**Kick-off: tracked inspection robot with a camera mast**

We are a start-up, and plant operators have agreed to try our first robots on their own sites. They want to look into yards, halls and stairwells without sending a person in. We need 40 robots in the first year. Customers expect a mid-priced tool that they can service themselves.

The operator drives it over Wi-Fi and must see the ground ahead, also in the dark. The mast camera needs its lens at least 1 m above the ground, and must turn 120° to either side and look 40° down. The mast must take a 50 N sideways pull at its top.

The robot must:

- pass an 800 mm doorway and turn on the spot in a 1.2 m corridor;
- drive at 4 km/h or more on level ground, with 15 kg on its back;
- climb a 250 mm step, ordinary stairs (180 mm rise, 270 mm tread) and short 40° slopes, with payload and mast taken off;
- free itself when its belly hangs on an edge, with the payload still aboard;
- stand still on that slope when power fails;
- weigh no more than 40 kg without payload, so that two people can lift it into a van.

Users also bring small sensors of up to 1 kg on clamps for 20 mm round tube. Give them somewhere near the tail to clamp one 400 mm above the ground.

A charge must last two hours of mixed driving, which we reckon at 110 W on average. The battery must be exchangeable on site. The robot works outdoors from -30 to +40 °C and needs IP54. Anyone standing beside it must be able to stop all motion with one action.

Processes and suppliers are open.

---

**What the brief loads**

I size loads at 37 kg for the robot and 52 kg with payload, which is 510 N. Without mast, head and post it weighs about 34.4 kg. On 40° that pulls back with 34.4 × 9.81 × sin 40° = 217 N.

Stair edges lie 324 mm apart along the slope. To rest on two edges at all times, the robot needs about 650 mm of track on the ground.

**Why the tracks get flippers**

One long fixed track could bridge the stairs, but its front wheel would have to reach over a 250 mm step. Mine is 176 mm high over the cleats. A larger wheel lifts the whole hull, and still does nothing for a robot hung on its belly.

I therefore use short main tracks with axles 464 mm apart, and four tracked flippers with 227 mm arms. Laid down, they give about 900 mm of ground contact. Raised 46°, a tip axle stands above a 250 mm edge.

Front and rear flippers share one plane. Each clears the other's root pulley, but both pairs can't fold inward together, so the controller must prevent that. Separate planes would add 66 mm a side and make the robot 824 mm wide, too wide for the door.

**One motor for three belts**

The main pulley and the flipper's root pulley sit side by side, keyed to one 35 mm sleeve. One motor per side then drives the main belt and both flipper belts. A 14:1 gearmotor and a 20:50 spur pair give 35:1. At 24 V the pulley turns at 168 rpm and moves 512 mm of belt a turn, which is 5.2 km/h.

The 40° slope asks 217 N × 0.0815 m / 2 = 8.8 N m a side, plus rolling losses. The drive gives 12.5 N m peak but only 2.8 N m rated, so it climbs for seconds, not minutes. A larger motor would cost mass and battery on every level metre. A spring-applied 0.5 N m brake on each motor holds 0.5 × 35 = 17.5 N m. The laden robot on 40° asks 13.4.

Each track gearmotor is 170 mm long and only 284 mm lies between the mounting faces, so two don't fit end to end on one axle. They lie diagonally opposite. Each leaves room in its axle bay for a flipper drive.

**Lifting the robot on its flippers**

With both pairs lifting, each carries half the laden weight: 255 N × 0.227 m = 58 N m. I allow up to 72 N m where the tips skid, an estimate still to be tested. A self-locking worm gearmotor and a 20:50 pair give 48 N m rated and 78 peak. One drive turns a pair through a common 20 mm shaft inside the sleeves. Left and right flippers can't move separately, but two motors are saved.

A fall on a flipper tip can overload the worm gear, which holds 40 × 2.5 = 100 N m at the shaft, so the large gear is held between friction discs set to slip at 90 N m. Whether they stay between the drive's peak and the worm's limit in frost and after wear is to be tested. At slip the pinion's tooth root sees 2,400 N / (14 × 1.5 × 0.32) = 357 MPa, which calls for 42CrMo4. The 7075 shaft, counted only as the 16.5 mm core behind its keyseat, sees 102 MPa. The tightest place is the flipper hub's keyway. If one flipper takes the whole 90 N m, its side sees 9,000 N / (19 × 2.5) = 190 MPa, against about 275 for 6061-T6.

**Pulleys and runners that shrink in frost**

Acetal pulleys are light and don't rust. From 20 to -30 °C, however, their 56 mm of clamped hub shrinks about 0.24 mm more than the aluminium sleeve. A plain locknut would come loose, so a disc spring, pressed 1 mm when fitted, follows the hubs. The polyethylene runners behind the main belts are located by their middle post and slide on the outer two.

Main belts drive by their teeth and have no tensioner. Flipper belts are tensioned at the tip by snail cams.

**A hull for 40 a year**

Moulds and castings don't pay at this volume. The hull is two 8 mm side plates, a 3 mm floor and deck, and two bent 2 mm covers, all laser-cut. The side plates' bearing bores and motor holes are then machined in one holding. Housings, sleeves and hubs are turned. Pulleys are turned and milled, gears hobbed. This asks for flat parts, simple bends and threads that a jig can reach.

The deck rests on two bulkheads, four lugs and two cross bars. With 150 N spread across its width midway between the bulkheads, 180 mm apart, it sees about 12 MPa, against about 160 for 5052-H32.

A loose payload would slide when the robot tilts: on 40° it pulls with 15 × 9.81 × sin 40° = 95 N. Four stainless eyes are therefore screwed through the deck into the bulkheads. Two webbing straps with hooks come in the box, to be crossed over the load. If one eye takes a 3 g jolt alone, and the strap pulls up and inward, its foot is tightest between the screw holes: 441 N × 14.3 mm / 43.5 mm³ = 145 MPa, against about 205 for 304.

**Keeping weather out and radio in**

The deck closes on a foam gasket, lip seals close the axles, and fixed seams are bedded in sealant. An aluminium deck would shut in the Wi-Fi, so the battery hatch is ASA plastic with the antenna beneath it. Two screws open it. The pack unplugs beside its tray and lifts out by a ribbon.

With the mast off, its socket and screw holes would let water in. A cap for its place comes in the box: a mast flange with a 60 mm stub of the tube, welded shut, on a 1 mm rubber gasket. The mast's own screws and seals hold it. If the post comes off too, its screws go back into their holes with their seals.

**Mast, head and post**

The mast is a 32 × 2 mm stainless tube. A 50 N pull at its top bends it by 50 × 852 / 1,331 mm³ = 32 MPa at the weld, and the tube itself gives about 2.5 mm at the tip. Its flange bolts through the deck into a bar between the side plates. In a fore-and-aft pull the bar's arms twist, which can add about 6 mm at the tip.

Two bus servos pan and tilt the head. With the camera pointing straight up, the tilt servo carries at most 0.43 kg × 9.81 × 0.068 m = 0.29 N m, within its 0.5 N m rating. A 20 mm post at the tail takes the users' clamps. A camera between two lamps in the nose shows the ground ahead.

**Wiring and stopping**

A 22.2 V, 10 Ah pack feeds two dual motor drivers through a fuse and contactor. Head cables plug into a sealed socket in the deck inside the mast's foot, run up the tube and leave in a loop. The flippers need no wires. Either of two stop buttons in series opens the contactor, cuts the servos' supply and sets the brakes. One sits in a well at the tail, 10 mm inside the tracks' outline. From the tips of the front flippers it is about 800 mm away, so the other stands on the deck beside the mast, 270 mm from them. From nose or tail a hand passes between the flippers, which swing at least 140 mm to the side of either button. The main tracks are nearer: their cleats run about 80 mm beside the deck button, and a little above it.

**Order of assembly and service**

1. Fit the bearings and sleeves to the side plates, and join the plates over the flipper shafts.
2. Add the frame bars and gearmotors, then the floor with its electronics already on it.
3. Close nose and tail, and slide on each main belt with its pulleys and runner.
4. Fit the flippers, then deck, lashing eyes, post, mast and head, and last the battery and hatch.

A flipper comes off its shaft after its belt, one end screw and the hub cap. The mast comes off with four screws and a plug, once the sealant under its flange is cut.

**Check against the brief**

- Doorway, 800 mm: met, 692 mm over the hub caps.
- Corridor, 1.2 m: it fits with flippers raised, 912 mm across the tracks' corners. With flippers out it is about 1,195 mm, which leaves no room. How hard the floor's grip loads the drives in a turn is to be tested.
- Speed, 4 km/h: to be tested. The ratio gives 4.8 km/h at 22.2 V, but only 4.3 at 20 V, near the end of a charge, and load slows the motors further. If it falls short, the gearheads' 14:1 must come down, and the slope and brake sums be redone. Rated torque covers rolling losses of 13% of the laden weight; belt drag and soft ground are to be tested.
- Payload, 15 kg: the deck bears it between mast and hatch, and four eyes take its straps, 145 MPa in the worst case; how a load stays put under them is to be tested.
- Step and stairs: the reach is there; grip is to be tested.
- Slope, 40°: to be tested, including how long the windings last.
- Freeing itself laden: to be tested; 58 to 72 N m against a 78 peak.
- Holding without power: the brakes suffice, 13.4 N m against 17.5; the tracks' grip on 40° is to be tested.
- Mass, 40 kg: not shown yet. The budget is 32.5 kg, but the pieces add up to about 37, and the larger pack and sealed servos must share the 3 kg left; the first robot must be weighed. It has no handles, so where two people take hold has to be worked out.
- Lens height, 1 m: met, 1,165 mm with the camera level.
- Camera travel: 150° each way and 45° down by the set limits; the cable loop is to be tested at both ends.
- Mast pull, 50 N: met, 32 MPa in the tube against about 205, and about 360 N on each outer screw of its bar, which is 41 MPa of shear against about 120 for the softest stainless grade.
- Sensor clamp, 400 mm: met, the post ends at 445 mm. A 1 kg sensor at 3 g gives 24 MPa, against about 205 for its 304 tube.
- Two hours: 222 Wh / 110 W = 2.0 h with no reserve, to be tested. In hard frost I expect a shortfall. The pack needs cells rated for -30 °C and more capacity; how much is to be measured there, and each extra Ah adds about 0.13 kg, as 10 Ah now weigh 1.3. Its bay is full on all four sides, so it must grow upward, under a raised hatch.
- Exchangeable battery: met, the pack is 167 × 62 mm with its ribbon and the opening 202 × 86 mm.
- IP54: the hull is to be tested, also with the cap in the mast's place. Missed at the head, whose servos have no seals. The head needs sealed servos, likely heavier, and a camera rated IP54, as the present one names no rating; their cases and mounts have to be worked out.
- Temperature: to be tested at both ends.
- One-action stop: either of two buttons stops all six drives. From the sides, a hand must come over flippers that swing up to 360 mm high, and a main track runs 80 mm beside the deck button. This stays open: a stop that can be reached from either side, clear of flippers and tracks, has to be worked out. Whether everyone reaches a button in time is to be tested.
- Driving over Wi-Fi and seeing ahead in the dark: router, nose camera and two 1 W lamps are fitted; range and light are to be tested.
- Service by the customer: to be tested with the first users.
- Mid price: not costed; parts and labour must be priced before release.

The model that follows doesn't have the larger pack, the sealed head, the stop for the sides, the payload's straps or the mast's cap yet. All must be settled before a robot works outdoors. I hold back its release until the stops and the lashing have passed their tests, because people could be hurt.

design.py (build123d, millimetres) builds the pieces and their assembly, and ends with product, the parts list, where each made piece names the folder of its shop programs. Its other words: bodies: what moves as one, the first standing still; joins: how the copies of a body hold; joints: a tree, each at 0 in the pose drawn; couples: gears, screws, belts and cables; rolls: how it runs on the floor; cables: drawn only; order: each copy with the way it comes from, and how far; show: about six seconds of the product at work; along: threaded on before the wire is fixed; carries: the load of its use; yearly: how many are made in a year; spec: the ratings, loads, sizes and flows of such a product; drives: what moves each axis; tools: tool points with their payload. Part 1 of 4:

FILE: design.py
"""Tracked inspection robot with four flippers and a camera mast. The nose points to -y; the robot's left side is +x."""

from functools import cache
from math import acos, asin, cos, degrees, pi, radians, sin, sqrt, tan

from build123d import *


# Threads and fits
PITCH = {2: 0.4, 2.5: 0.45, 3: 0.5, 4: 0.7, 5: 0.8, 6: 1}
CLEAR = {2: 2.4, 2.5: 2.9, 3: 3.4, 4: 4.5, 5: 5.5, 6: 6.6}
SINK = {4: 9, 6: 13.5}  # countersinks for ISO 10642
M2_THREAD, M3_THREAD, M4_THREAD, M5_THREAD, M6_THREAD = 5, 7, 10, 14, 14  # depths of blind threads
FINE_PITCH = 1.5  # of the bearing nuts
CLINCH_HOLE, CLINCH_SHANK = 5.4, 0.9  # self-clinching nut M4
WASHERS = {4: (9, 4.3, 0.8), 6: (18, 6.4, 1.6)}  # ISO 7089 M4, and the large ISO 7093 M6
BONDED_SEALS, BONDED_SEAL_T = {4: (8.6, 4.9), 5: (10, 5.7), 6: (11, 6.7)}, 1
STANDOFF_HOLE = 4.2  # self-clinching standoff M3
EDGE = 0.5  # lead-in chamfers
EDGE_BREAK = 0.3  # on the cut edges of floor, deck and covers
SLIP = 0.04  # comes off a shaft that slides into its bore
DOWEL_PRESS = 0.03  # comes off the reamed hole that holds an ISO 2338 pin
PLASTIC_PRESS = 0.08  # where seat or bush is plastic
END_PLAY = 0.2

# Belts: HTD 8M
BELT_PITCH, BELT_W = 8, 60
MAIN_TEETH, FLIPPER_TEETH = 180, 104
MAIN_CLEATS, FLIPPER_CLEATS = 38, 22
MAIN_CLEAT_START, FLIPPER_CLEAT_START = 10, 13
CLEAT_FOOT, CLEAT_TOP, CLEAT_H = 5, 3, 5
CORD_DEPTH, BELT_BACK = 0.7, 1.5  # from the pitch line to the land, and to the back
TOOTH_W, TOOTH_H = 4.8, 3.4
GUIDE_W, GUIDE_H = 9, 6  # centre guide rib
SAG, SLACK = 12, 0.8  # of the main belts' upper run, and the length of belt that hangs in it; they drive by their teeth, without tension

# Pulleys: HTD 8M
PULLEY_TEETH, TIP_TEETH = 64, 28
PULLEY_R, TIP_R = (teeth * BELT_PITCH / (2 * pi) for teeth in (PULLEY_TEETH, TIP_TEETH))
PULLEY_W, TIP_W = 56, 46
GROOVE_W, GROOVE_DEPTH, GROOVE_ROUND = 5.4, 3.6, 0.8
GUIDE_SLOT_W, GUIDE_SLOT_DEPTH = 10, 6.6
PULLEY_HUB_D, PULLEY_HUB_L = 54, 28
PULLEY_GAP = 5  # the hub stands out this far
PULLEY_L = PULLEY_GAP + PULLEY_W
PULLEY_CUP_D, PULLEY_RIM_D = 84, 141  # the dish
RIBS, RIB_W, RIB_ROUND = 6, 5, 9

# Axles and tracks
AXLE_Y = ((MAIN_TEETH - PULLEY_TEETH) * BELT_PITCH - SLACK) / 4
AXLE_Z = 88
MAIN_X = 229  # middle of a main belt
PULLEY_X = MAIN_X + PULLEY_W / 2 + PULLEY_GAP  # where the main and the root pulley meet
FLIPPER_X = 2 * PULLEY_X - MAIN_X  # middle of a flipper belt
SIDES = (1, -1)
CORNERS = [(1, -1), (-1, -1), (1, 1), (-1, 1)]  # (side, end): front left, front right, rear left, rear right
TRACK_DRIVES = [(-1, -1), (1, 1)]  # corners that have a track motor
FLIPPER_DRIVES = [(1, -1), (-1, 1)]  # corners that have a flipper motor

# Hull
HULL_W, BELLY, HULL_TOP = 366, 41, 132
PLATE, COVER_T, BEND_R = 8, 2, 2
FLOOR_T, FLOOR_LIP = 3, 3  # along the sides, the nose and the tail
WALL_X = HULL_W / 2 - PLATE  # inner face of the side plates
FLOOR_Z = BELLY + FLOOR_T
NOSE_Y, NOSE_W, NOSE_TOP = -285, 390, 44
TAIL_Y = 312
TAIL_TOP = 12
FLANGE_GAP = 0.4  # between a cover's top flange and the step in the side plate; the seam's sealant fills it flush
COVER_SCREWS = [(side * (WALL_X + PLATE / 2), 82) for side in SIDES]  # x, z
NOSE_TOP_SCREW_Y = -263
NOSE_TOP_SCREWS = [(x, NOSE_TOP_SCREW_Y) for x in (WALL_X + PLATE / 2, 0, -WALL_X - PLATE / 2)]
SILL_SCREWS = [(-90, 57), (16, 63), (90, 57), (167, 63)]  # x, z

# Frame
SILL_L, SILL_H = 2 * WALL_X - 1, 25
SILL_Y = {-1: NOSE_Y + COVER_T + PLATE / 2, 1: TAIL_Y - COVER_T - PLATE / 2}
SILL_FLOOR_X = (-135, -50, 50, 135)
SIDE_FLOOR_Y = (-270, -206, -130, -45, 45, 130, 206, 295)
FLOOR_DOWEL_L, FLOOR_DOWEL_DEPTH = 10, 8  # a pin under each axle lines the side plates up on the floor
DOWEL_SLOT = (6, 4.1)  # the front pins stand in reamed holes, the rear ones in slots that hold them only sideways
BULKHEAD_Y = (-112, 76)
BULKHEAD_SCREW_Z, BULKHEAD_FLOOR_X = (65, 115), (-60, 60)
BULKHEAD_ARCH = (88, 148, 76)  # from x, to x, height
BULKHEAD_WINDOW = (150, 56)
FRAME_SCREW_Z, FRAME_SCREW_PITCH = 127.5, 15
BAR_T = 12
LUG_W, LUG_L = 20, 28
MAST_BAR_W, MAST_BAR_D, MAST_BAR_FOOT = 26, 95, (22, 74)
MAST_BAR_SCREW_Y = (-6, 24, 54)  # from the mast
POST_BAR_Y, POST_BAR_SCREW_Y = (-27, 16), (-21, 9)  # from the post
POST_BAR_NOTCH = (35, 150, 23)  # from x, to x, depth

# Deck and hatch
DECK_FRONT, DECK_T = -249, 3
GASKET_T, GASKET_GAP = 5, 3.2  # soft foam, 25 kPa; thick, so that the deck's free corners still squeeze it
DECK_Z = HULL_TOP + GASKET_GAP
DECK_TOP = DECK_Z + DECK_T
DECK_SCREW_X, DECK_SCREW_Y = 164, (-89, 153)
HATCH_Y, HATCH_L, HATCH_W, HATCH_T = 128, 250, 108, 3
HATCH_GASKET_T, HATCH_GASKET_W, HATCH_GAP = 3, 5, 2
HATCH_Z = DECK_TOP + HATCH_GAP
HATCH_SCREWS = [(112, 0), (-112, 0)]
HATCH_SLEEVE_D, HATCH_HOLE = 8, 9  # the sleeve stands on the deck round the nut's hole; the plastic grows more than the deck
HATCH_WASHER = (12, 4.3, 1)  # ISO 7093 M4
OPENING = (202, 86)
HATCH_RIM, HATCH_RIM_W, HATCH_RIM_H = [side - 2 for side in OPENING], 5, 22  # keeps the hatch flat on its gasket
BLIND_NUT, BLIND_NUT_THREAD = ((6.35, 2.4), (5.2, 11.2)), 7.1  # closed self-clinching nut M4
WIRE_HOLE, GROMMET_HOLE = (89, 286), 10

# Lashing eyes, which hold the payload's straps; they are screwed through the deck into the bulkheads
LASHING_X, LASHING_PITCH, LASHING_W, LASHING_T = 152, 24, 38, 3
LASHING_FOOT, LASHING_H, LASHING_HOLE = (-7, 10), 22, (13, 10)  # from y, to y; height of the tab; height and diameter of its hole

# Modules that hang under deck and hatch: where, and the pitch of their two screws
IMU_AT, IMU_PITCH = (-111, -59), 58
GPS_AT, GPS_PITCH = (-111, 13), 66
ROUTER_AT, ROUTER_PITCH = (50, -29), 85
ANTENNA_AT, ANTENNA_PITCH = (87, 9), 40  # from the middle of the hatch
UNITS = {  # width, length, height and pitch
    "Inertial unit": (30, IMU_PITCH + 9, 14, IMU_PITCH),
    "Satellite receiver": (36, GPS_PITCH + 9, 16, GPS_PITCH),
    "Router": (62, ROUTER_PITCH + 14, 22, ROUTER_PITCH),
    "Antenna": (14, ANTENNA_PITCH + 12, 10, ANTENNA_PITCH),
}

# Nose camera and lamps
LENS_Z, PORT_D, LAMP_X = 108, 25, 44
CARRIER_SCREWS = [(69, -2), (-69, -2)]
SENSOR_SCREW = (136, 94)  # x, z
SENSOR = (10, 20, 7)
CARRIER_W, CARRIER_LOW, CARRIER_DEPTH = 152, 18, 26
CARRIER_HIGH = HULL_TOP - COVER_T - LENS_Z
LAMP_D, LAMP_L, LAMP_WIRE_HOLE = 28, 14, 10
WINDOW_D, WINDOW_SEAT, WINDOW_T = 31, 31.6, 2
LENS_BORE, NOSE_CAMERA_PITCH, NOSE_CAMERA_DEPTH = 20, 28, 8

# The switches and the charge socket lie in a well, inside the tail's face and so behind the tracks
WELL_X, WELL_Z = -50, 96
WELL, WELL_POCKET, WELL_ROUND = (148, 52, 26), (130, 46, 23), 8  # width, height and depth
WELL_SCREW_PITCH = (139, 32)
WELL_T, WELL_Y = WELL[2] - WELL_POCKET[2], TAIL_Y - COVER_T - WELL_POCKET[2]  # its back wall

# Tail fittings: x, z, thread, and depth behind the panel's face
STOP_BUTTON = (-52, WELL_Z, 22, 30)
MAIN_SWITCH = (-98, WELL_Z, 16, 30)
CHARGE_SOCKET = (-4, WELL_Z, 16, 22)
AUX_SOCKET = (55, 100, 12, 18)
VENT = (120, 96, 12, 11)
IN_WELL, PANEL_PLAY = (STOP_BUTTON, MAIN_SWITCH, CHARGE_SOCKET), 0.3
PANEL_SEALS, PANEL_SEAL_T, PANEL_GAP = {22: 30, 16: 24, 12: 20}, 1, 0.8  # outside diameter for each thread; free and squeezed thickness
STOP_FRONT = [(PANEL_SEALS[22], 5), (18, 12), (34, 22)]
DECK_STOP = (-100, -223)  # x, y of the second stop button, between the nose and the mast bar

# Corner cartridges; a size that ends in _X is a distance from the centre line
BEARING_ID, BEARING_OD, BEARING_W = 35, 55, 10  # 6907
SEAL_RING_D, SEAL_RING_L, SEAL_W = 40, 11, 7  # lip seal 40 x 55 x 7
THRUST_BORE, THRUST_T = 35.3, 2  # steel washers spread the nut's force over the plastic hubs
THRUST_X = (PULLEY_X - PULLEY_HUB_L - THRUST_T, PULLEY_X + PULLEY_HUB_L)
HUB_SPRING = (54, 35.5, 1.5, 2)  # outside, bore, thickness and fitted height; it follows the hubs as they shrink in frost
SEAL_RING_X = THRUST_X[0] - SEAL_RING_L
HOUSING_X, HOUSING_END = WALL_X + 1, THRUST_X[0] - 1
HOUSING_D, HOUSING_PILOT = 64, 62
HOUSING_FLANGE, HOUSING_FLANGE_T, HOUSING_CIRCLE = 84, 5, 72
HOUSING_LIP, HOUSING_LIP_D = 3, 49
CLIP_GROOVE_D, CLIP_GROOVE_W, CLIP_T = 58, 2.15, 2  # DIN 472, 55 mm
BEARING_X = (HOUSING_X + HOUSING_LIP, SEAL_RING_X - BEARING_W)
OUTER_SPACER_PLAY = 0.1  # in diameter and in length
CENTRING_D, CENTRING_W = HOUSING_LIP_D - 0.6, 6  # a collar keeps the inner spacer in line until the sleeve is in
NUT_D, NUT_W = 52, 9  # bearing nut KMK 7, M35 x 1.5
NUT_X = THRUST_X[1] + THRUST_T + HUB_SPRING[3]
SLEEVE_END, SLEEVE_THREAD = NUT_X + NUT_W + 2, 14
SLEEVE_FLANGE_D, SLEEVE_FLANGE_T = 41, 3
BUSH_D, BUSH_L = 23, 21.5  # flanged bush 20 x 23 x 21.5
BUSH_FLANGE_D, BUSH_FLANGE_T = 26, 1.5
BUSH_BORE = 20.08  # E10 once it is pressed in; free, it is larger by the press
CLUTCH_BUSH_FLANGE_D = 30  # the bush beside a clutch runs under the gear's tooth force, and is of PEEK; its wider flange tells it from the others
SHAFT_SEAL_D, SHAFT_SEAL_W, SHAFT_SEAL_BORE = 28, 4, 6  # lip seal 20 x 28 x 4
KEY_W, KEY_SEAT, KEY_WAY = 6, 3.5, 2.8  # DIN 6885 A, 6 x 6; on the sleeves too, whose wall takes no larger key
LONG_KEY, SHORT_KEY, HUB_KEY, CLUTCH_KEY = 50, 20, 25, 32

# Final drives
MODULE, GEAR_TEETH, PINION_TEETH, BACKLASH = 1.5, 50, 20, 0.08
GEAR_CENTRES = MODULE * (GEAR_TEETH + PINION_TEETH) / 2
GEAR_X, GEAR_W, GEAR_HUB_D = 150, 14, 46
PINION_X, PINION_W = GEAR_X - 1, GEAR_W + 2
PINION_HUB_D, PINION_HUB_L = 25, 8
DRIVE_SLEEVE_X = GEAR_X - SLEEVE_FLANGE_T
IDLER_SLEEVE_X = BEARING_X[0] - SLEEVE_FLANGE_T

# Gearmotors and their mounts
MOTOR_X, MOTOR_DROP = 142, 13  # the motors lie this angle below the axles
TRACK_SHAFT, WORM_SHAFT = (12, 4, 2.5, 1.8), (14, 5, 3, 2.3)  # diameter; width, seat and way of its key, DIN 6885 A
MOTOR_SHAFT_L, MOTOR_KEY_Z = 30, 19
MOTOR_PILOT, MOTOR_CIRCLE = 26, 36
PLANETARY = [(38, 22), (42, 48), (44, 118), (45, 170)]  # diameter and end of encoder cap, brake, motor and gearhead
WORM_MOTOR = [(28, 52), (44, 128), (38, 150)]  # of worm housing, motor and encoder cap
WORM_BOX_D, WORM_BOX_L = 58, 46
WORM_START, WORM_OFFSET = -20, 28
MOUNT_D, MOUNT_L, MOUNT_BORE, MOUNT_WALL = 62, WALL_X - MOTOR_X, 47, 6
MOUNT_FLAT, MOUNT_MOUTH = 22, 14  # the side toward the gear is cut away
MOUNT_CIRCLE, MOUNT_SCREW_ANGLES, MOUNT_DOWEL_ANGLES = 54, (-100, 0, 100), (-50, 50)
DOWEL_D, DOWEL_L = 4, 16  # ISO 2338
DOWEL_PRESS_HOLE, DOWEL_SLIP_HOLE = DOWEL_D - DOWEL_PRESS, 4.05

# Slip clutch; its nut is set until it slips at 90 N m, above the drive's peak and below what the worm gear bears
CLUTCH_D, CLUTCH_CORE, CLUTCH_FLATS = 56, 30, 26
LINING_T, PRESSURE_T = 2, 3
SPRING_H = 3.25
CLUTCH_SPRING = (50, 30.5, 2.5, SPRING_H)  # outside, bore, thickness and fitted height
CLUTCH_NUT_D, CLUTCH_NUT_W = 45, 9  # bearing nut KMK 6, M30 x 1.5
CLUTCH_GEAR_X = PINION_X + PINION_W - GEAR_W  # flush with the outer end of the pinion's teeth, so that the disc spring turns clear of the gearmotor's face
PRESSURE_X = CLUTCH_GEAR_X - LINING_T - PRESSURE_T
CLUTCH_X = PRESSURE_X - SPRING_H - CLUTCH_NUT_W - 3
CLUTCH_FLANGE_X = CLUTCH_GEAR_X + GEAR_W + LINING_T
CLUTCH_END = IDLER_SLEEVE_X - BUSH_FLANGE_T - END_PLAY

# Flipper shafts and their encoders
SHAFT_D, SHAFT_EDGE = 20, 0.8
SHAFT_GROUND = 19.94  # hard anodising adds 0.025, which leaves 0.11 of play in the bushes
SHAFT_GROOVE_D, SHAFT_GROOVE_W, SHAFT_CLIP_T = 19, 1.3, 1.2  # DIN 471, 20 mm
COLLAR_D, COLLAR_W = 32, 14  # DIN 705
COLLAR_X = DRIVE_SLEEVE_X - BUSH_FLANGE_T - END_PLAY - COLLAR_W
ENCODER_X, ENCODER_D, ENCODER_W, ENCODER_GAP = 70, 36, 12, 0.8
BLOCK_L, BLOCK_H = 50, 16
BLOCK_FLOOR_PITCH, BLOCK_HEAD_PITCH = 38, 22

# Flippers
DROOP = {-1: 2 * 360 / PULLEY_TEETH, 1: 360 / PULLEY_TEETH}  # below level, at the front and at the rear
BELT_RUNS = FLIPPER_TEETH * BELT_PITCH - pi * (PULLEY_R + TIP_R)
ARM_L = (BELT_RUNS + sqrt(BELT_RUNS**2 - 8 * (PULLEY_R - TIP_R) ** 2)) / 4  # the centre distance that this belt gives
TAPER = degrees(asin((PULLEY_R - TIP_R) / ARM_L))
OUTER_T, INNER_T, ARM_ROOT_R, ARM_TIP_R = 8, 4, 44, 24
FORK_START, FORK_END, FORK_W = 108, 140, 10  # the inner plate's forked end
BACK_OFF, TAKE_UP = 12, 2  # travel of the tip axle: to work the belt's guide rib over the pulleys, and to tension it to 150 N a run
CAM_T, CAM_BORE = 2, 6.1  # a snail cam on each end of the tip axle sets the tension, and stands against a pin so that no blow drives the axle back
CAM_R, CAM_LOW_R = 21, 8  # its working arc lies TAKE_UP off centre, and so locks itself; a second arc falls to the low radius
CAM_PEG_AT, CAM_PEG_D = (13, 4), 4  # for a pin spanner
STOP_PIN_D = 6  # ISO 2338
STOP_PIN = (ARM_L - sqrt((CAM_R + STOP_PIN_D / 2) ** 2 - TAKE_UP**2), 0)
INNER_X, OUTER_X = FLIPPER_X - BELT_W / 2 + CAM_T, FLIPPER_X + BELT_W / 2 + 1
ARM_GAP = OUTER_X - INNER_X - INNER_T
HUB_D, HUB_BOSS_L, CAP_T = 46, 15, 5
HUB_FLANGE_D, HUB_FLANGE_T, HUB_CIRCLE = 72, 14, 60
HUB_X, CAP_X = OUTER_X - HUB_FLANGE_T, OUTER_X + HUB_BOSS_L
SHAFT_END = CAP_X - 0.5
SPACER_D, SPACER_ALONG, SPACER_PITCH = 10, 147, (58, 28)
TIP_BEARING_ID, TIP_BEARING_OD, TIP_BEARING_W = 12, 24, 6  # 6901-2RS
TIP_SEAT, TIP_BORE, TIP_HEAD_D = 7, 20, 15
TIP_BEARING_X = (FLIPPER_X - TIP_W / 2 + TIP_SEAT - TIP_BEARING_W, FLIPPER_X + TIP_W / 2 - TIP_SEAT)

# Runners that back the main belts' lower run
RUNNER_L, RUNNER_T, RUNNER_H = 270, 20, 60
RUNNER_RAMP, RAMP_ANGLE, RUNNER_GAP = 4, 30, 0.4
RUNNER_Z = AXLE_Z - PULLEY_R + CORD_DEPTH + TOOTH_H + RUNNER_GAP
RUNNER_SLOT_DEPTH = 3
RUNNER_SCREWS = [(y, 55) for y in (-90, 0, 90)]  # y, z
RUNNER_POST_D, RUNNER_BORE = 18, 10
RUNNER_SLIDE = 2  # the middle post locates a runner; the outer ones stand in slots, as the plastic shrinks in frost
RUNNER_WINDOW, RUNNER_WINDOW_AT = (62, 30), (45, 35)  # one each side of the middle post

# Mast and post
MAST_Y, MAST_D, MAST_TOP = -192, 32, 996
MAST_WALL, POST_WALL = 2, 1.5
MAST_FLANGE_D, MAST_FLANGE_T, MAST_CIRCLE = 102, 6, 80
MAST_SCREW_Z = 986
MAST_BORE, SOCKET_DEPTH = 26, 3
MAST_PLUG_THREAD, MAST_PLUG_D, MAST_PLUG_H, MAST_PLUG_BEHIND = 16, 20, 46, 14  # in the deck, inside the mast's foot
MAST_OUTLET_Z, OUTLET_HOLE = 950, 13
POST_Y, POST_D, POST_TOP = 283, 20, 445
POST_FLANGE_D, POST_FLANGE_T, POST_CIRCLE = 58, 6, 42
POST_BORE, PLUG_T, PLUG_L = 10, 2, 8

# Head: two servos of the MX-28 size
SERVO_W, SERVO_T = 35.5, 34
SERVO_NOSE, SERVO_TAIL = 13, 38  # from the axis to the ends of the case
SERVO_HOLES = [(side * 14.5, y) for side in SIDES for y in (17, 32)]
SERVO_SOCKET = (11, 15, 22)  # width, length, distance from the axis
SERVO_PLUG = (3.5, 12, 14)  # stands out, length, height
HORN_D, HORN_T, HORN_GAP = 22, 3.5, 0.5
HORN_CIRCLE, HORN_BORE = 16, 6
HORN_FACE = SERVO_T / 2 + HORN_GAP + HORN_T
BASE_W, BASE_FRONT, BASE_BACK = 44, 22, 40
BASE_T, BASE_H, BASE_CHANNEL = 6, 12, 22
SPIGOT_D, SPIGOT_L = MAST_D - 2 * MAST_WALL - 0.3, 20
PAN_Z = MAST_TOP + BASE_H + SERVO_T / 2
BRACKET_Z, BRACKET_W, BRACKET_H = PAN_Z + HORN_FACE, 38, 38
TILT_Z, TILT = 1097, 17  # the camera looks down by this angle
YOKE_W, YOKE_H, YOKE_PITCH = 24, 37, (18, 12)
CAMERA_W, CAMERA_L, CAMERA_FRONT = 50, 100, 43
CAMERA_BEZEL, CAMERA_LENS_D, CAMERA_LENS_L = 3, 40, 30
CAMERA_PLATE_L, CAMERA_PLATE_T = 84, 6
CAMERA_PITCH = (30, 60)

# Battery
BATTERY_X, BATTERY_Y, BATTERY = -6, 119, (165, 62, 58)
RIBBON_W, RIBBON_T, RIBBON_GRIP = 20, 1, (90, 16)  # a loop round the pack; length and height of its handle
BOX_T, BOX_H, BOX_NOTCH = 1.5, 30, 5
BOX_PLAY = 2.8  # filled by the pads
BOX_L, BOX_W = (size + 2 * BOX_PLAY + 2 * BOX_T for size in (BATTERY[0] + 2 * RIBBON_T, BATTERY[1]))
BOX_SCREW_X = (-72, 72)
STRAP_W, STRAP_T, STRAP_WINDOW = 25, 1.5, (28, 10)
MAT, PAD, PAD_X = (67, 58, 8), (56, 22, 3), 48  # foam under the battery, and on the walls round it
MAT_HOLE = 10  # round a nut of the tray
BATTERY_Z = FLOOR_Z + BOX_T + MAT[2]

# Electronics tray; its wing reaches through the left arch, and carries the battery's socket and the fuses beside the hatch
TRAY_T, TRAY_ROUND = 5, 4
TRAY_TOP = FLOOR_Z + TRAY_T
TRAY_FIELDS = [(-66, -106, 66, 68), (-165, -42, 0, 38), (0, -55, 165, 68), (100, 0, 140, 100), (84, 88, 168, 148)]  # from x, y to x, y
TRAY_SCREWS = [(-150, -36), (59, -99), (-56, 58), (74, -46), (125, 141)]
DRIVER_AT, DRIVER, DRIVER_PITCH = [(-122, 2), (122, 34)], (80, 64), (72, 56)  # their power terminals lie far from the inertial unit
TERMINAL_PITCH, TERMINAL_W, TERMINAL_H = 9.5, 12, 18
CONTACTOR_AT, CONTACTOR = (100, -17), (30, 30, 34, 16)  # length, width, height, pitch of the studs
CHARGE_FUSE_AT, FUSE_AT, CONTROL_FUSE_AT = ((x, BATTERY_Y) for x in (114, 136, 158))
FUSE = (34, 20, 14, 22)
BUS_AT, BUS = (152, -27), (34, 14, 10, 22)
BOND_AT = (130, -36)
SOCKET_AT, SOCKET = (92, BATTERY_Y), (30, 14, 42)  # XT90 with two signal pins
BATTERY_PLUG, PLUG_ENTERS = (26, 10, 30), 11
PLUG_GRIP = 0.04
EAR_PITCH, FOOT_T, STUD_H = 44, 3.5, 6

# Boards
BOARD_T, BOARD_CORNER = 1.6, 2
BOARD_INSET, BOARD_HOLE, STANDOFF_L = 4.5, 3.2, 10
BOARD_Z = FLOOR_Z + STANDOFF_L
PLUG_PITCH = 2.5  # JST XH and XA
CONTROLLER_AT, CONTROLLER = (-4, -64), (110, 76)
CONTROLLER_PLUGS = {  # x, y and turn on the board
    "right track": (-24, -32, 0), "front angle": (4, -32, 0), "hull heat": (16, -32, 0), "front flippers": (32, -32, 0),
    "rear flippers": (-36, 32, 0), "link": (-14, 32, 0), "battery heat": (4.5, 32, 0), "rear angle": (15.5, 32, 0), "left track": (32, 32, 0),
    "right driver": (-49, -18, 90), "inertial": (-49, -2, 90), "satellite": (-49, 16, 90),
    "router": (49, -18, 90), "left driver": (49, -2, 90), "payload": (49, 16, 90),
}
CONVERTER_AT, CONVERTER = (8, 22), (96, 84)
CONVERTER_PLUGS = {
    "link": (-25, -36, 0), "servos": (-5, -36, 0), "right brake": (6, -36, 0), "right lamp": (15, -36, 0), "left lamp": (24, -36, 0), "camera": (33, -36, 0),
    "router": (42, -24, 90), "coil": (42, -14, 90), "left brake": (42, -4, 90), "stop": (42, 8, 90), "supply": (31, 35, 0),
}

# Wiring
HEAVY, MOTOR_WIRE, WIRE = 4.5, 3, 1.6  # single cores of 6, 2.5 and 0.5 mm2
NETWORK, SIGNAL, BUS_CABLE, COAX = 4, 3.5, 2.6, 1.8
LOW, LOWER, MIDDLE, UPPER, TOP = 76, 84, 95, 108, 114  # heights at which the runs cross the hull
LEAD_PITCH = 4  # between the two leads of a motor
MAST_BUS_X, MAST_NETWORK_X = 2.2, -1.5  # side by side up the mast

UP = (Align.CENTER, Align.CENTER, Align.MIN)
DOWN = (Align.CENTER, Align.CENTER, Align.MAX)


def grid(centre, pitch):
    """The four corners of a rectangle."""
    return [(centre[0] + i * pitch[0] / 2, centre[1] + j * pitch[1] / 2) for i in (-1, 1) for j in (-1, 1)]


def polar(radius, angle):
    return radius * cos(radians(angle)), radius * sin(radians(angle))


def circle_of(diameter, count, start=0):
    """Evenly spaced points on a bolt circle."""
    return [polar(diameter / 2, start + k * 360 / count) for k in range(count)]


def board_holes(size, centre=(0, 0)):
    return grid(centre, [side - 2 * BOARD_INSET for side in size])


def corner(side, end):
    """The frame of a corner: z runs out along the axle from the centre line, and x points up."""
    return Plane((0, end * AXLE_Y, AXLE_Z), (0, 0, 1), (side, 0, 0)).location


def motor_angle(side, end):
    return side * end * (90 + MOTOR_DROP)


def motor(side, end):
    """The frame of a gearmotor's shaft: x points away from the axle."""
    return corner(side, end) * Rot(0, 0, motor_angle(side, end)) * Pos(GEAR_CENTRES, 0, 0)


def pinion(side, end):
    """The motor's frame, turned until the pinion meshes, with its set screw toward the mouth of the mount."""
    return motor(side, end) * Rot(0, 0, 180 + (motor_angle(side, end) * GEAR_TEETH % 360 - 180) / PINION_TEETH)


def arm(side, end):
    """The frame of a flipper: x points to its tip."""
    return corner(side, end) * Rot(0, 0, -side * end * (90 + DROOP[end]))


def point(place, *local):
    return tuple(round(v, 3) for v in (place * Pos(*local)).position)


def facing(origin, way):
    """The place of a screw's head or a hole's mouth, looking out along a direction."""
    return Plane(origin, z_dir=way).location


HOUSING_HOLES = circle_of(HOUSING_CIRCLE, 6, 30)
MOTOR_HOLES = circle_of(MOTOR_CIRCLE, 4, 45)
MOUNT_SCREWS = [polar(MOUNT_CIRCLE / 2, angle) for angle in MOUNT_SCREW_ANGLES]
MOUNT_DOWELS = [polar(MOUNT_CIRCLE / 2, angle) for angle in MOUNT_DOWEL_ANGLES]
HUB_HOLES = circle_of(HUB_CIRCLE, 6)
HORN_HOLES = circle_of(HORN_CIRCLE, 4, 45)
MAST_HOLES = circle_of(MAST_CIRCLE, 4)
POST_HOLES = circle_of(POST_CIRCLE, 3, 30)
SPACERS = grid((SPACER_ALONG, 0), SPACER_PITCH)
YOKE_SCREWS = grid((0, 0), YOKE_PITCH)
CAMERA_SCREWS = grid((0, 0), CAMERA_PITCH)
DECK_SCREWS = [(side * DECK_SCREW_X, y) for side in SIDES for y in DECK_SCREW_Y]
LASHING_SCREW_X = [side * LASHING_X + way * LASHING_PITCH / 2 for side in SIDES for way in (-1, 1)]
LASHING_SCREWS = [(x, y) for y in BULKHEAD_Y for x in LASHING_SCREW_X]
UNIT_SCREWS = [(x, y + way * pitch / 2) for (x, y), pitch in ((IMU_AT, IMU_PITCH), (GPS_AT, GPS_PITCH), (ROUTER_AT, ROUTER_PITCH)) for way in (-1, 1)]
ANTENNA_SCREWS = [(ANTENNA_AT[0], ANTENNA_AT[1] + way * ANTENNA_PITCH / 2) for way in (-1, 1)]
BULKHEAD_SCREWS = [(y, z) for y in BULKHEAD_Y for z in BULKHEAD_SCREW_Z]
LUG_SCREWS = [(y + way * FRAME_SCREW_PITCH / 2, FRAME_SCREW_Z) for y in DECK_SCREW_Y for way in (-1, 1)]
BAR_SCREWS = [(at + y, FRAME_SCREW_Z) for at, row in ((MAST_Y, MAST_BAR_SCREW_Y), (POST_Y, POST_BAR_SCREW_Y)) for y in row]
FRAME_SCREWS = BULKHEAD_SCREWS + LUG_SCREWS + BAR_SCREWS
FLOOR_SCREWS = (
    [(side * (WALL_X + PLATE / 2), y) for side in SIDES for y in SIDE_FLOOR_Y]
    + [(x, y) for y in BULKHEAD_Y for x in BULKHEAD_FLOOR_X]
)
SILL_FLOOR_SCREWS = [(x, y) for y in SILL_Y.values() for x in SILL_FLOOR_X]
BLOCK_SCREWS = [(side * ENCODER_X, end * AXLE_Y + way * BLOCK_FLOOR_PITCH / 2) for side, end in FLIPPER_DRIVES for way in (-1, 1)]
BOX_SCREWS = [(BATTERY_X + x, BATTERY_Y) for x in BOX_SCREW_X]
FLOOR_DOWELS = [(side * (WALL_X + PLATE / 2), end * AXLE_Y) for side, end in CORNERS]
FRONT_DOWELS, REAR_DOWELS = FLOOR_DOWELS[:2], FLOOR_DOWELS[2:]
WELL_SCREWS = grid((WELL_X, WELL_Z), WELL_SCREW_PITCH)
EQUIPMENT_SCREWS = (
    [p for at in DRIVER_AT for p in grid(at, DRIVER_PITCH)]
    + [(CONTACTOR_AT[0] + way * EAR_PITCH / 2, CONTACTOR_AT[1]) for way in (-1, 1)]
    + [(x, y + way * EAR_PITCH / 2) for x, y in (FUSE_AT, CONTROL_FUSE_AT, CHARGE_FUSE_AT, BUS_AT, SOCKET_AT) for way in (-1, 1)]
)
STANDOFFS = board_holes(CONTROLLER, CONTROLLER_AT) + board_holes(CONVERTER, CONVERTER_AT)

# The side plates' holes, as (y, z)
SIDE_BORES = [(end * AXLE_Y, AXLE_Z) for end in (-1, 1)]
SIDE_THREADS = [point(corner(1, end), *p)[1:] for end in (-1, 1) for p in HOUSING_HOLES]
SIDE_DOWELS = [point(motor(1, end), *p)[1:] for end in (-1, 1) for p in MOUNT_DOWELS]
SIDE_CLEARANCES = [point(motor(1, end), *p)[1:] for end in (-1, 1) for p in MOUNT_SCREWS]

# Turned pieces, as steps of (diameter, where it ends) from z = 0
HOUSING_L = HOUSING_END - HOUSING_X
HOUSING_OUTSIDE = [(HOUSING_PILOT - SLIP, HULL_W / 2 - HOUSING_X), (HOUSING_FLANGE, HULL_W / 2 - HOUSING_X + HOUSING_FLANGE_T), (HOUSING_D, HOUSING_L)]
HOUSING_INSIDE = [(HOUSING_LIP_D, HOUSING_LIP), (BEARING_OD, HOUSING_L)]  # H7: the outer rings stand still under their load, and slide in
HOUSING_GROOVE_Z = SEAL_RING_X + END_PLAY + CLIP_T - CLIP_GROOVE_W - HOUSING_X
BEARING_SPACER_BORE, BEARING_SPACER_L = BEARING_ID + 0.2, BEARING_X[1] - BEARING_X[0] - BEARING_W
BEARING_SPACER_OUTSIDE = [(SEAL_RING_D, (BEARING_SPACER_L - CENTRING_W) / 2), (CENTRING_D, (BEARING_SPACER_L + CENTRING_W) / 2), (SEAL_RING_D, BEARING_SPACER_L)]
OUTER_SPACER = (BEARING_OD - OUTER_SPACER_PLAY, HOUSING_LIP_D, BEARING_SPACER_L - OUTER_SPACER_PLAY)
TRACK_GEAR_L = BEARING_X[0] - GEAR_X
TRACK_GEAR_OUTSIDE = [(MODULE * (GEAR_TEETH + 2), GEAR_W), (GEAR_HUB_D, TRACK_GEAR_L - 1.5), (SEAL_RING_D, TRACK_GEAR_L)]
PINION_OUTSIDE = [(MODULE * (PINION_TEETH + 2), PINION_W), (PINION_HUB_D, PINION_W + PINION_HUB_L)]
CLUTCH_OUTSIDE = [(CLUTCH_CORE - SLIP, CLUTCH_FLANGE_X - CLUTCH_X), (CLUTCH_D, CLUTCH_END - CLUTCH_X)]
CLUTCH_FLAT_L, CLUTCH_THREAD, CLUTCH_SCREW_Z = CLUTCH_GEAR_X - 1 - CLUTCH_X, PRESSURE_X - CLUTCH_X, (CLUTCH_FLANGE_X + CLUTCH_END) / 2 - CLUTCH_X
HUB_OUTSIDE = [(HUB_FLANGE_D, HUB_FLANGE_T), (HUB_D, CAP_X - HUB_X)]
TIP_AXLE_X = TIP_BEARING_X[0] - END_PLAY
TIP_AXLE_OUTSIDE = [(TIP_BEARING_ID - 0.01, TIP_BEARING_X[1] + TIP_BEARING_W - TIP_AXLE_X), (TIP_HEAD_D, OUTER_X - TIP_AXLE_X)]
TIP_RING_L = TIP_AXLE_X - INNER_X - INNER_T  # it lies on the axle's end, and spreads the screw's pull over the slotted plate
TIP_SPACER_BORE = TIP_BEARING_ID + 0.1
TIP_SPACER_L = TIP_W - 2 * TIP_SEAT
TIP_INSIDE = [(TIP_BEARING_OD - PLASTIC_PRESS, TIP_SEAT), (TIP_BORE, TIP_W - TIP_SEAT), (TIP_BEARING_OD - PLASTIC_PRESS, TIP_W)]
SPACER_OUTSIDE = [(SPACER_D, ARM_GAP)]
RUNNER_POST_L = MAIN_X + RUNNER_T / 2 + END_PLAY - HULL_W / 2
RUNNER_POST_OUTSIDE = [(RUNNER_POST_D, RUNNER_POST_L - RUNNER_T - END_PLAY), (RUNNER_BORE - 0.2, RUNNER_POST_L)]
MAST_FLANGE_INSIDE = [(MAST_BORE, MAST_FLANGE_T - SOCKET_DEPTH), (MAST_D + 0.2, MAST_FLANGE_T)]
POST_FLANGE_INSIDE = [(POST_BORE, POST_FLANGE_T - SOCKET_DEPTH), (POST_D + 0.2, POST_FLANGE_T)]
PLUG_OUTSIDE = [(POST_D - 2 * POST_WALL - 0.3, PLUG_L), (POST_D, PLUG_L + PLUG_T)]
MAST_Z, POST_Z = DECK_TOP + MAST_FLANGE_INSIDE[0][1], DECK_TOP + POST_FLANGE_INSIDE[0][1]
HUB_KEY_X, CLUTCH_KEY_X = (HUB_X + CAP_X) / 2, (CLUTCH_X + CLUTCH_END) // 2
SHAFT_KEYS = [(-HUB_KEY_X, HUB_KEY), (CLUTCH_KEY_X, CLUTCH_KEY), (HUB_KEY_X, HUB_KEY)]
GEAR_KEY_X = (GEAR_X + BEARING_X[0]) / 2


def sleeve_steps(start):
    """Outside and inside of a sleeve that begins at this station: k5 under the bearings, a slip fit under the pulleys."""
    length = SLEEVE_END - start
    outside = [(SLEEVE_FLANGE_D, SLEEVE_FLANGE_T), (BEARING_ID + 0.01, SEAL_RING_X - start), (BEARING_ID - SLIP, length)]
    return outside, [(BUSH_D, length - SHAFT_SEAL_BORE), (SHAFT_SEAL_D, length)]


def skin(steps, way=1, edge=EDGE):
    """The (radius, z) corners of a stepped shaft (way 1) or bore (way -1), with its sharp edges chamfered."""
    radii, ends = [d / 2 for d, _ in steps], [0] + [z for _, z in steps]
    corners = []
    for k, r in enumerate(radii):
        for other, z, inward in ((k - 1, ends[k], 1), (k + 1, ends[k + 1], -1)):
            proud = way * (r - radii[other]) if 0 <= other < len(radii) else 2 * edge
            corners += [(r - way * edge, z), (r, z + inward * edge)][::inward] if edge and proud >= 2 * edge else [(r, z)]
    return corners


def half_section(outside, inside=None, edge=EDGE):
    """The section that a turned piece is revolved from."""
    bore = skin(inside, -1, edge) if inside else [(0, 0), (0, outside[-1][1])]
    with BuildSketch(Plane.XZ) as section:
        Polygon(*skin(outside, 1, edge), *bore[::-1], align=None)
    return section.sketch


def drill(points, diameter):
    """Through holes along z."""
    with Locations(*points):
        Hole(diameter / 2)


def tap(places, size, depth):
    """Blind threads, drilled three pitches deeper."""
    with Locations(*places):
        Cylinder(size / 2, depth, align=DOWN, mode=Mode.SUBTRACT)
        Cylinder((size - PITCH[size]) / 2, depth + 3 * PITCH[size], align=DOWN, mode=Mode.SUBTRACT)


def sink(places, size):
    """Countersunk clearance holes."""
    with Locations(*places):
        CounterSinkHole(CLEAR[size] / 2, SINK[size] / 2, counter_sink_angle=90)


def bore(places, diameter, depth):
    """Flat-bottomed holes."""
    with Locations(*places):
        Cylinder(diameter / 2, depth, align=DOWN, mode=Mode.SUBTRACT)


def ream(places, diameter, depth):
    """Blind holes that end in the drill's point."""
    bore(places, diameter, depth)
    with Locations(*[place * Pos(0, 0, -depth) for place in places]):
        Cone(0, diameter / 2, 0.3 * diameter, align=DOWN, mode=Mode.SUBTRACT)


def keyway(diameter, length, width=KEY_W, depth=KEY_WAY):
    """A broached keyway on the +x side of a bore."""
    Box(diameter / 2 + depth, width, length, align=(Align.MIN, Align.CENTER, Align.MIN), mode=Mode.SUBTRACT)


def keyseat(diameter, z, length, width=KEY_W, depth=KEY_SEAT):
    """A round-ended keyseat on the +x side of a shaft."""
    with BuildSketch(Plane((diameter / 2 - depth, 0, z), (0, 0, 1), (1, 0, 0))) as seat:
        SlotOverall(length, width)
    extrude(seat.sketch, amount=depth + 1, mode=Mode.SUBTRACT)


def wrapped(circles):
    """The outline of a band drawn tight round circles (x, y, radius), given anticlockwise."""
    spans = []
    for (x0, y0, r0), (x1, y1, r1) in zip(circles, circles[1:] + circles[:1]):
        chord = Vector(x1 - x0, y1 - y0)
        normal = chord.normalized().rotate(Axis.Z, -degrees(acos((r0 - r1) / chord.length)))
        spans.append((Vector(x0, y0) + normal * r0, Vector(x1, y1) + normal * r1))
    with BuildSketch() as shape:
        with BuildLine():
            for (start, end), (following, _) in zip(spans, spans[1:] + spans[:1]):
                Line(start, end)
                TangentArc(end, following, tangent=end - start)
        make_face()
    return shape.sketch


def spur_gaps(teeth):
    """The gaps of an involute spur gear, 20 degrees, with a tooth on +x."""
    pitch = MODULE * teeth / 2
    base, root, tip = pitch * cos(radians(20)), pitch - 1.25 * MODULE, pitch + MODULE + 0.2
    involute = lambda r: tan(acos(base / r)) - acos(base / r)
    half = lambda r: degrees((pi * MODULE + 2 * BACKLASH) / (4 * pitch) - involute(pitch) + involute(max(r, base)))
    start = max(root, base)
    with BuildSketch() as gap:
        with BuildLine():
            for way in (1, -1):
                ThreePointArc(*[polar(r, way * half(r)) for r in (start, (start + tip) / 2, tip)])
                if root < base:
                    Line(polar(root, way * half(base)), polar(base, way * half(base)))
            Line(polar(root, half(root)), polar(root, -half(root)))
            Line(polar(tip, half(tip)), polar(tip, -half(tip)))
        make_face()
    with BuildSketch() as gaps:
        with PolarLocations(0, teeth, start_angle=180 / teeth):
            add(gap.sketch)
    return gaps.sketch


def pulley_diameter(teeth):
    return round(teeth * BELT_PITCH / pi - 2 * CORD_DEPTH, 1)


@cache
def pulley_teeth(teeth):
    """The outline of an HTD 8M pulley, with a groove on +x."""
    tip = pulley_diameter(teeth) / 2
    with BuildSketch() as outline:
        Circle(tip)
        with PolarLocations(tip, teeth):
            SlotOverall(2 * GROOVE_DEPTH, GROOVE_W, mode=Mode.SUBTRACT)
        fillet([v for v in outline.vertices() if Vector(v).length > tip - 0.01 and abs(v.Y) > 0.01], GROOVE_ROUND * tip / PULLEY_R)
    return outline.sketch


# Hull


def make_side_plate():
    front, back, step = NOSE_Y + COVER_T, TAIL_Y - COVER_T, HULL_TOP - COVER_T
    nose_edge, tail_edge = NOSE_Y + NOSE_TOP + FLANGE_GAP, TAIL_Y - TAIL_TOP - FLANGE_GAP
    with BuildPart() as plate:
        with BuildSketch():
            Polygon(
                (front, FLOOR_Z), (back, FLOOR_Z), (back, step - BEND_R), (back - BEND_R, step), (tail_edge, step), (tail_edge, HULL_TOP),
                (nose_edge, HULL_TOP), (nose_edge, step), (front + BEND_R, step), (front, step - BEND_R), align=None,
            )
        extrude(amount=PLATE)
        drill(SIDE_BORES, HOUSING_PILOT)
        drill(SIDE_THREADS, 4)
        drill(SIDE_DOWELS, DOWEL_PRESS_HOLE)
        drill(SIDE_CLEARANCES + FRAME_SCREWS, CLEAR[4])
        drill(RUNNER_SCREWS, CLEAR[6])
        tap(SIDE_EDGE_M4, 4, M4_THREAD)
        tap(SIDE_EDGE_M3, 3, M3_THREAD)
        ream(SIDE_EDGE_DOWELS, DOWEL_PRESS_HOLE, FLOOR_DOWEL_DEPTH)
    return plate.part


def make_floor():
    front, back = NOSE_Y - FLOOR_LIP, TAIL_Y + FLOOR_LIP
    with BuildPart() as floor:
        with BuildSketch() as outline:
            with Locations((0, front)):
                Rectangle(HULL_W + 2 * FLOOR_LIP, back - front, align=(Align.CENTER, Align.MIN))
                Rectangle(NOSE_W, FLOOR_LIP + COVER_T + PLATE, align=(Align.CENTER, Align.MIN))
            fillet(outline.vertices(), 3)
            with Locations(REAR_DOWELS):
                SlotOverall(*DOWEL_SLOT, rotation=90, mode=Mode.SUBTRACT)
        extrude(amount=FLOOR_T)
        sink([facing(p, (0, 0, -1)) for p in FLOOR_SCREWS + SILL_FLOOR_SCREWS + BLOCK_SCREWS + TRAY_SCREWS + BOX_SCREWS], 4)
        drill(FRONT_DOWELS, DOWEL_SLIP_HOLE)
    return floor.part


NOSE_FACE_HOLES = (
    [(p, CLEAR[4]) for p in COVER_SCREWS]
    + [(p, CLEAR[3]) for p in SILL_SCREWS + [SENSOR_SCREW] + [(x, LENS_Z + z) for x, z in CARRIER_SCREWS]]
    + [((x, LENS_Z), PORT_D) for x in (-LAMP_X, 0, LAMP_X)]
)
NOSE_TOP_HOLES = [((x, y - NOSE_Y), CLEAR[3]) for x, y in NOSE_TOP_SCREWS]
TAIL_FACE_HOLES = (
    [(p, CLEAR[4]) for p in COVER_SCREWS]
    + [(p, CLEAR[3]) for p in SILL_SCREWS + [(-x, z) for x, z in WELL_SCREWS]]
    + [((-x, z), d + PANEL_PLAY) for x, z, d, _ in (AUX_SOCKET, VENT)]
)
TAIL_WINDOWS = [((-WELL_X, WELL_Z), (*WELL_POCKET[:2], WELL_ROUND))]


def end_cover(width, top, face_holes, top_holes=(), windows=()):
    """A face at y = 0 with a top flange bent toward +y."""
    with BuildPart() as cover:
        with BuildSketch(Plane.YZ) as section:
            Polygon((0, FLOOR_Z), (COVER_T, FLOOR_Z), (COVER_T, HULL_TOP - COVER_T), (top, HULL_TOP - COVER_T), (top, HULL_TOP), (0, HULL_TOP), align=None)
            fillet(section.vertices().sort_by_distance((COVER_T, HULL_TOP - COVER_T))[0], BEND_R)
            fillet(section.vertices().sort_by_distance((0, HULL_TOP + top))[0], BEND_R + COVER_T)
        extrude(amount=width / 2, both=True)
        for (x, z), diameter in face_holes:
            bore([facing((x, 0, z), (0, -1, 0))], diameter, COVER_T)
        for (x, y), diameter in top_holes:
            bore([(x, y, HULL_TOP)], diameter, COVER_T)
        for centre, size in windows:
            with BuildSketch(Plane.XZ):
                with Locations(centre):
                    RectangleRounded(*size)
            extrude(amount=-COVER_T, mode=Mode.SUBTRACT)
    return cover.part


def make_nose_cover():
    return end_cover(NOSE_W, NOSE_TOP, NOSE_FACE_HOLES, NOSE_TOP_HOLES)


def make_tail_cover():
    return end_cover(HULL_W, TAIL_TOP, TAIL_FACE_HOLES, windows=TAIL_WINDOWS)


WELL_M3 = grid((0, 0), WELL_SCREW_PITCH)
WELL_HOLES = [((WELL_X - x, z - WELL_Z), d + PANEL_PLAY) for x, z, d, _ in IN_WELL]


def make_switch_well():
    with BuildPart() as well:
        with BuildSketch():
            RectangleRounded(*WELL[:2], 3)
        extrude(amount=-WELL[2])
        with BuildSketch():
            RectangleRounded(*WELL_POCKET[:2], WELL_ROUND)
        extrude(amount=-WELL_POCKET[2], mode=Mode.SUBTRACT)
        for centre, diameter in WELL_HOLES:
            drill([centre], diameter)
        tap(WELL_M3, 3, M3_THREAD + 1)
    return well.part


SIDE_EDGE_M4 = [facing((y, FLOOR_Z, PLATE / 2), (0, -1, 0)) for y in SIDE_FLOOR_Y] + [facing((y, COVER_SCREWS[0][1], PLATE / 2), (way, 0, 0)) for y, way in ((NOSE_Y + COVER_T, -1), (TAIL_Y - COVER_T, 1))]
SIDE_EDGE_M3 = [facing((NOSE_TOP_SCREW_Y, HULL_TOP - COVER_T, PLATE / 2), (0, 1, 0))]
SIDE_EDGE_DOWELS = [facing((y, FLOOR_Z, PLATE / 2), (0, -1, 0)) for y, _ in SIDE_BORES]
SILL_FACE_M3 = [facing((x, -PLATE / 2, z - FLOOR_Z), (0, -1, 0)) for x, z in SILL_SCREWS]
SILL_EDGE_M4 = [facing((x, 0, 0), (0, 0, -1)) for x in SILL_FLOOR_X]
BULKHEAD_EDGE_M4 = [facing((side * WALL_X, z - FLOOR_Z, PLATE / 2), (side, 0, 0)) for side in SIDES for z in BULKHEAD_SCREW_Z] + [facing((x, 0, PLATE / 2), (0, -1, 0)) for x in BULKHEAD_FLOOR_X] + [facing((x, DECK_Z - FLOOR_Z, PLATE / 2), (0, 1, 0)) for x in LASHING_SCREW_X]
BAR_SCREW_Z = FRAME_SCREW_Z - DECK_Z + BAR_T
LUG_M4 = [facing((0, way * FRAME_SCREW_PITCH / 2, BAR_SCREW_Z), (1, 0, 0)) for way in (-1, 1)]
MAST_BAR_M4, POST_BAR_M4 = ([facing((side * WALL_X, y, BAR_SCREW_Z), (side, 0, 0)) for side in SIDES for y in row] for row in (MAST_BAR_SCREW_Y, POST_BAR_SCREW_Y))
BLOCK_M4, BLOCK_M3 = ([(0, way * pitch / 2) for way in (-1, 1)] for pitch in (BLOCK_FLOOR_PITCH, BLOCK_HEAD_PITCH))


def make_sill():
    with BuildPart() as sill:
        Box(SILL_L, PLATE, SILL_H, align=UP)
        bore(SILL_FACE_M3, 3, PLATE)
        tap(SILL_EDGE_M4, 4, M4_THREAD)
    return sill.part


def make_bulkhead():
    start, end, high = BULKHEAD_ARCH
    with BuildPart() as bulkhead:
        with BuildSketch():
            Rectangle(2 * WALL_X, DECK_Z - FLOOR_Z, align=(Align.CENTER, Align.MIN))
            with Locations(*[(side * (start + end) / 2, 0) for side in SIDES]):
                RectangleRounded(end - start, 2 * high, 10, mode=Mode.SUBTRACT)
            with Locations((0, high)):
                RectangleRounded(*BULKHEAD_WINDOW, 10, align=(Align.CENTER, Align.MAX), mode=Mode.SUBTRACT)
        extrude(amount=PLATE)
        tap(BULKHEAD_EDGE_M4, 4, M4_THREAD)
    return bulkhead.part


def make_deck_lug():
    with BuildPart() as lug:
        Box(LUG_W, LUG_L, BAR_T, align=(Align.MAX, Align.CENTER, Align.MIN))
        drill([(DECK_SCREW_X - WALL_X, 0)], 5)
        tap(LUG_M4, 4, M4_THREAD)
    return lug.part

def make_mast_bar():
    with BuildPart() as bar:
        with BuildSketch() as outline:
            Rectangle(2 * WALL_X, MAST_BAR_W)
            Circle(MAST_BAR_D / 2)
            with Locations(*[(side * (WALL_X - MAST_BAR_FOOT[0] / 2), -MAST_BAR_W / 2) for side in SIDES]):
                Rectangle(*MAST_BAR_FOOT, align=(Align.CENTER, Align.MIN))
            fillet([v for v in outline.vertices() if abs(v.X) < WALL_X - 1 and abs(v.Y) < MAST_BAR_W], 20)
            Circle(MAST_D / 2, mode=Mode.SUBTRACT)
        extrude(amount=BAR_T)
        drill(MAST_HOLES, 6)
        tap(MAST_BAR_M4, 4, M4_THREAD)
    return bar.part


def make_post_bar():
    (front, back), (start, end, depth) = POST_BAR_Y, POST_BAR_NOTCH
    with BuildPart() as bar:
        with BuildSketch():
            with Locations((0, front)):
                Rectangle(2 * WALL_X, back - front, align=(Align.CENTER, Align.MIN))
            with Locations(*[(side * (start + end) / 2, back) for side in SIDES]):
                RectangleRounded(end - start, 2 * depth, 10, mode=Mode.SUBTRACT)
        extrude(amount=BAR_T)
        drill(POST_HOLES, 4)
        tap(POST_BAR_M4, 4, M4_THREAD)
    return bar.part


HATCH_NUTS = [(x, HATCH_Y + y) for x, y in HATCH_SCREWS]
POST_SCREWS = [(x, POST_Y + y) for x, y in POST_HOLES]


def make_deck():
    with BuildPart() as deck:
        with BuildSketch():
            with Locations((0, DECK_FRONT)):
                RectangleRounded(HULL_W, TAIL_Y - DECK_FRONT, 2, align=(Align.CENTER, Align.MIN))
            with Locations((0, HATCH_Y)):
                RectangleRounded(*OPENING, 5, mode=Mode.SUBTRACT)
        extrude(amount=DECK_T)
        drill(DECK_SCREWS, CLEAR[5])
        drill(UNIT_SCREWS, CLEAR[3])
        drill(HATCH_NUTS, CLINCH_HOLE)
        drill([(x, MAST_Y + y) for x, y in MAST_HOLES], CLEAR[6])
        drill([(0, MAST_Y)], MAST_PLUG_THREAD + PANEL_PLAY)
        drill([DECK_STOP], STOP_BUTTON[2] + PANEL_PLAY)
        drill(LASHING_SCREWS, CLEAR[4])
        drill(POST_SCREWS, CLEAR[4])
        drill([WIRE_HOLE], GROMMET_HOLE)
    return deck.part


def make_deck_gasket():
    front, back = NOSE_Y + NOSE_TOP, TAIL_Y - TAIL_TOP
    with BuildPart() as gasket:
        with BuildSketch():
            with Locations((0, DECK_FRONT)):
                RectangleRounded(HULL_W, TAIL_Y - BEND_R - DECK_FRONT, 2, align=(Align.CENTER, Align.MIN))
            with Locations((0, front)):
                RectangleRounded(2 * WALL_X, back - front, 2, align=(Align.CENTER, Align.MIN), mode=Mode.SUBTRACT)
        extrude(amount=GASKET_T)
    return gasket.part


def make_lashing_eye():
    """Its foot lies on z = 0 with the screws on y = 0, and the tab stands behind them."""
    (front, back), (height, diameter) = LASHING_FOOT, LASHING_HOLE
    inner = back - LASHING_T
    with BuildPart() as eye:
        with BuildSketch(Plane.YZ.offset(-LASHING_W / 2)) as section:
            Polygon((front, 0), (back, 0), (back, LASHING_H), (inner, LASHING_H), (inner, LASHING_T), (front, LASHING_T), align=None)
            fillet(section.vertices().sort_by_distance((inner, LASHING_T))[0], BEND_R)
            fillet(section.vertices().sort_by_distance((back, 0))[0], BEND_R + LASHING_T)
        extrude(amount=LASHING_W)
        fillet(eye.edges().filter_by(Axis.Y).group_by(Axis.Z)[-1], 6)
        drill([(way * LASHING_PITCH / 2, 0) for way in (-1, 1)], CLEAR[4])
        bore([facing((0, back, height), (0, 1, 0))], diameter, LASHING_T)
    return eye.part


def hatch_rim():
    with BuildSketch() as rim:
        RectangleRounded(*HATCH_RIM, 6)
        RectangleRounded(*[side - 2 * HATCH_RIM_W for side in HATCH_RIM], 6, mode=Mode.SUBTRACT)
    return rim.sketch


def make_hatch():
    with BuildPart() as hatch:
        with BuildSketch():
            RectangleRounded(HATCH_L, HATCH_W, 3)
        extrude(amount=HATCH_T)
        extrude(hatch_rim(), amount=-HATCH_RIM_H)
        drill(HATCH_SCREWS, HATCH_HOLE)
        drill(ANTENNA_SCREWS, CLEAR[3])
    return hatch.part


def make_hatch_gasket():
    with BuildPart() as gasket:
        with BuildSketch():
            RectangleRounded(*[side + 2 * HATCH_GASKET_W for side in OPENING], 5 + HATCH_GASKET_W)
            RectangleRounded(*OPENING, 5, mode=Mode.SUBTRACT)
        extrude(amount=HATCH_GASKET_T)
    return gasket.part


LAMPS = [(side * LAMP_X, 0) for side in SIDES]
NOSE_CAMERA_HOLES = grid((0, 0), (NOSE_CAMERA_PITCH, NOSE_CAMERA_PITCH))
CARRIER_TOP_M3 = [facing((0, CARRIER_HIGH, NOSE_Y + COVER_T - NOSE_TOP_SCREW_Y), (0, 1, 0))]
CARRIER_BACK_M2 = [facing((x, y, -CARRIER_DEPTH), (0, 0, -1)) for x, y in NOSE_CAMERA_HOLES]


def make_camera_carrier():
    with BuildPart() as carrier:
        with Locations((0, -CARRIER_LOW)):
            Box(CARRIER_W, CARRIER_LOW + CARRIER_HIGH, CARRIER_DEPTH, align=(Align.CENTER, Align.MIN, Align.MAX))
        chamfer(carrier.edges().filter_by(Axis.X).group_by(Axis.Z)[-1].sort_by(Axis.Y)[-1], BEND_R)
        bore(LAMPS, LAMP_D, LAMP_L)
        drill(LAMPS, LAMP_WIRE_HOLE)
        bore([(0, 0)], WINDOW_SEAT, WINDOW_T)
        drill([(0, 0)], LENS_BORE)
        tap(CARRIER_SCREWS + CARRIER_TOP_M3, 3, M3_THREAD)
        tap(CARRIER_BACK_M2, 2, M2_THREAD)
    return carrier.part


def make_window():
    with BuildPart() as window:
        Cylinder(WINDOW_D / 2, WINDOW_T, align=DOWN)
    return window.part


def channel_section(width, height, thickness, plane):
    """The section of a sheet bent into a U, standing on its back."""
    with BuildSketch(plane) as section:
        RectangleRounded(width, 2 * height + 4 * BEND_R + 4 * thickness, BEND_R + thickness, align=(Align.CENTER, Align.MIN))
        with Locations((0, thickness)):
            RectangleRounded(width - 2 * thickness, 2 * height, BEND_R, align=(Align.CENTER, Align.MIN), mode=Mode.SUBTRACT)
        Rectangle(width, height, align=(Align.CENTER, Align.MIN), mode=Mode.INTERSECT)
    return section.sketch
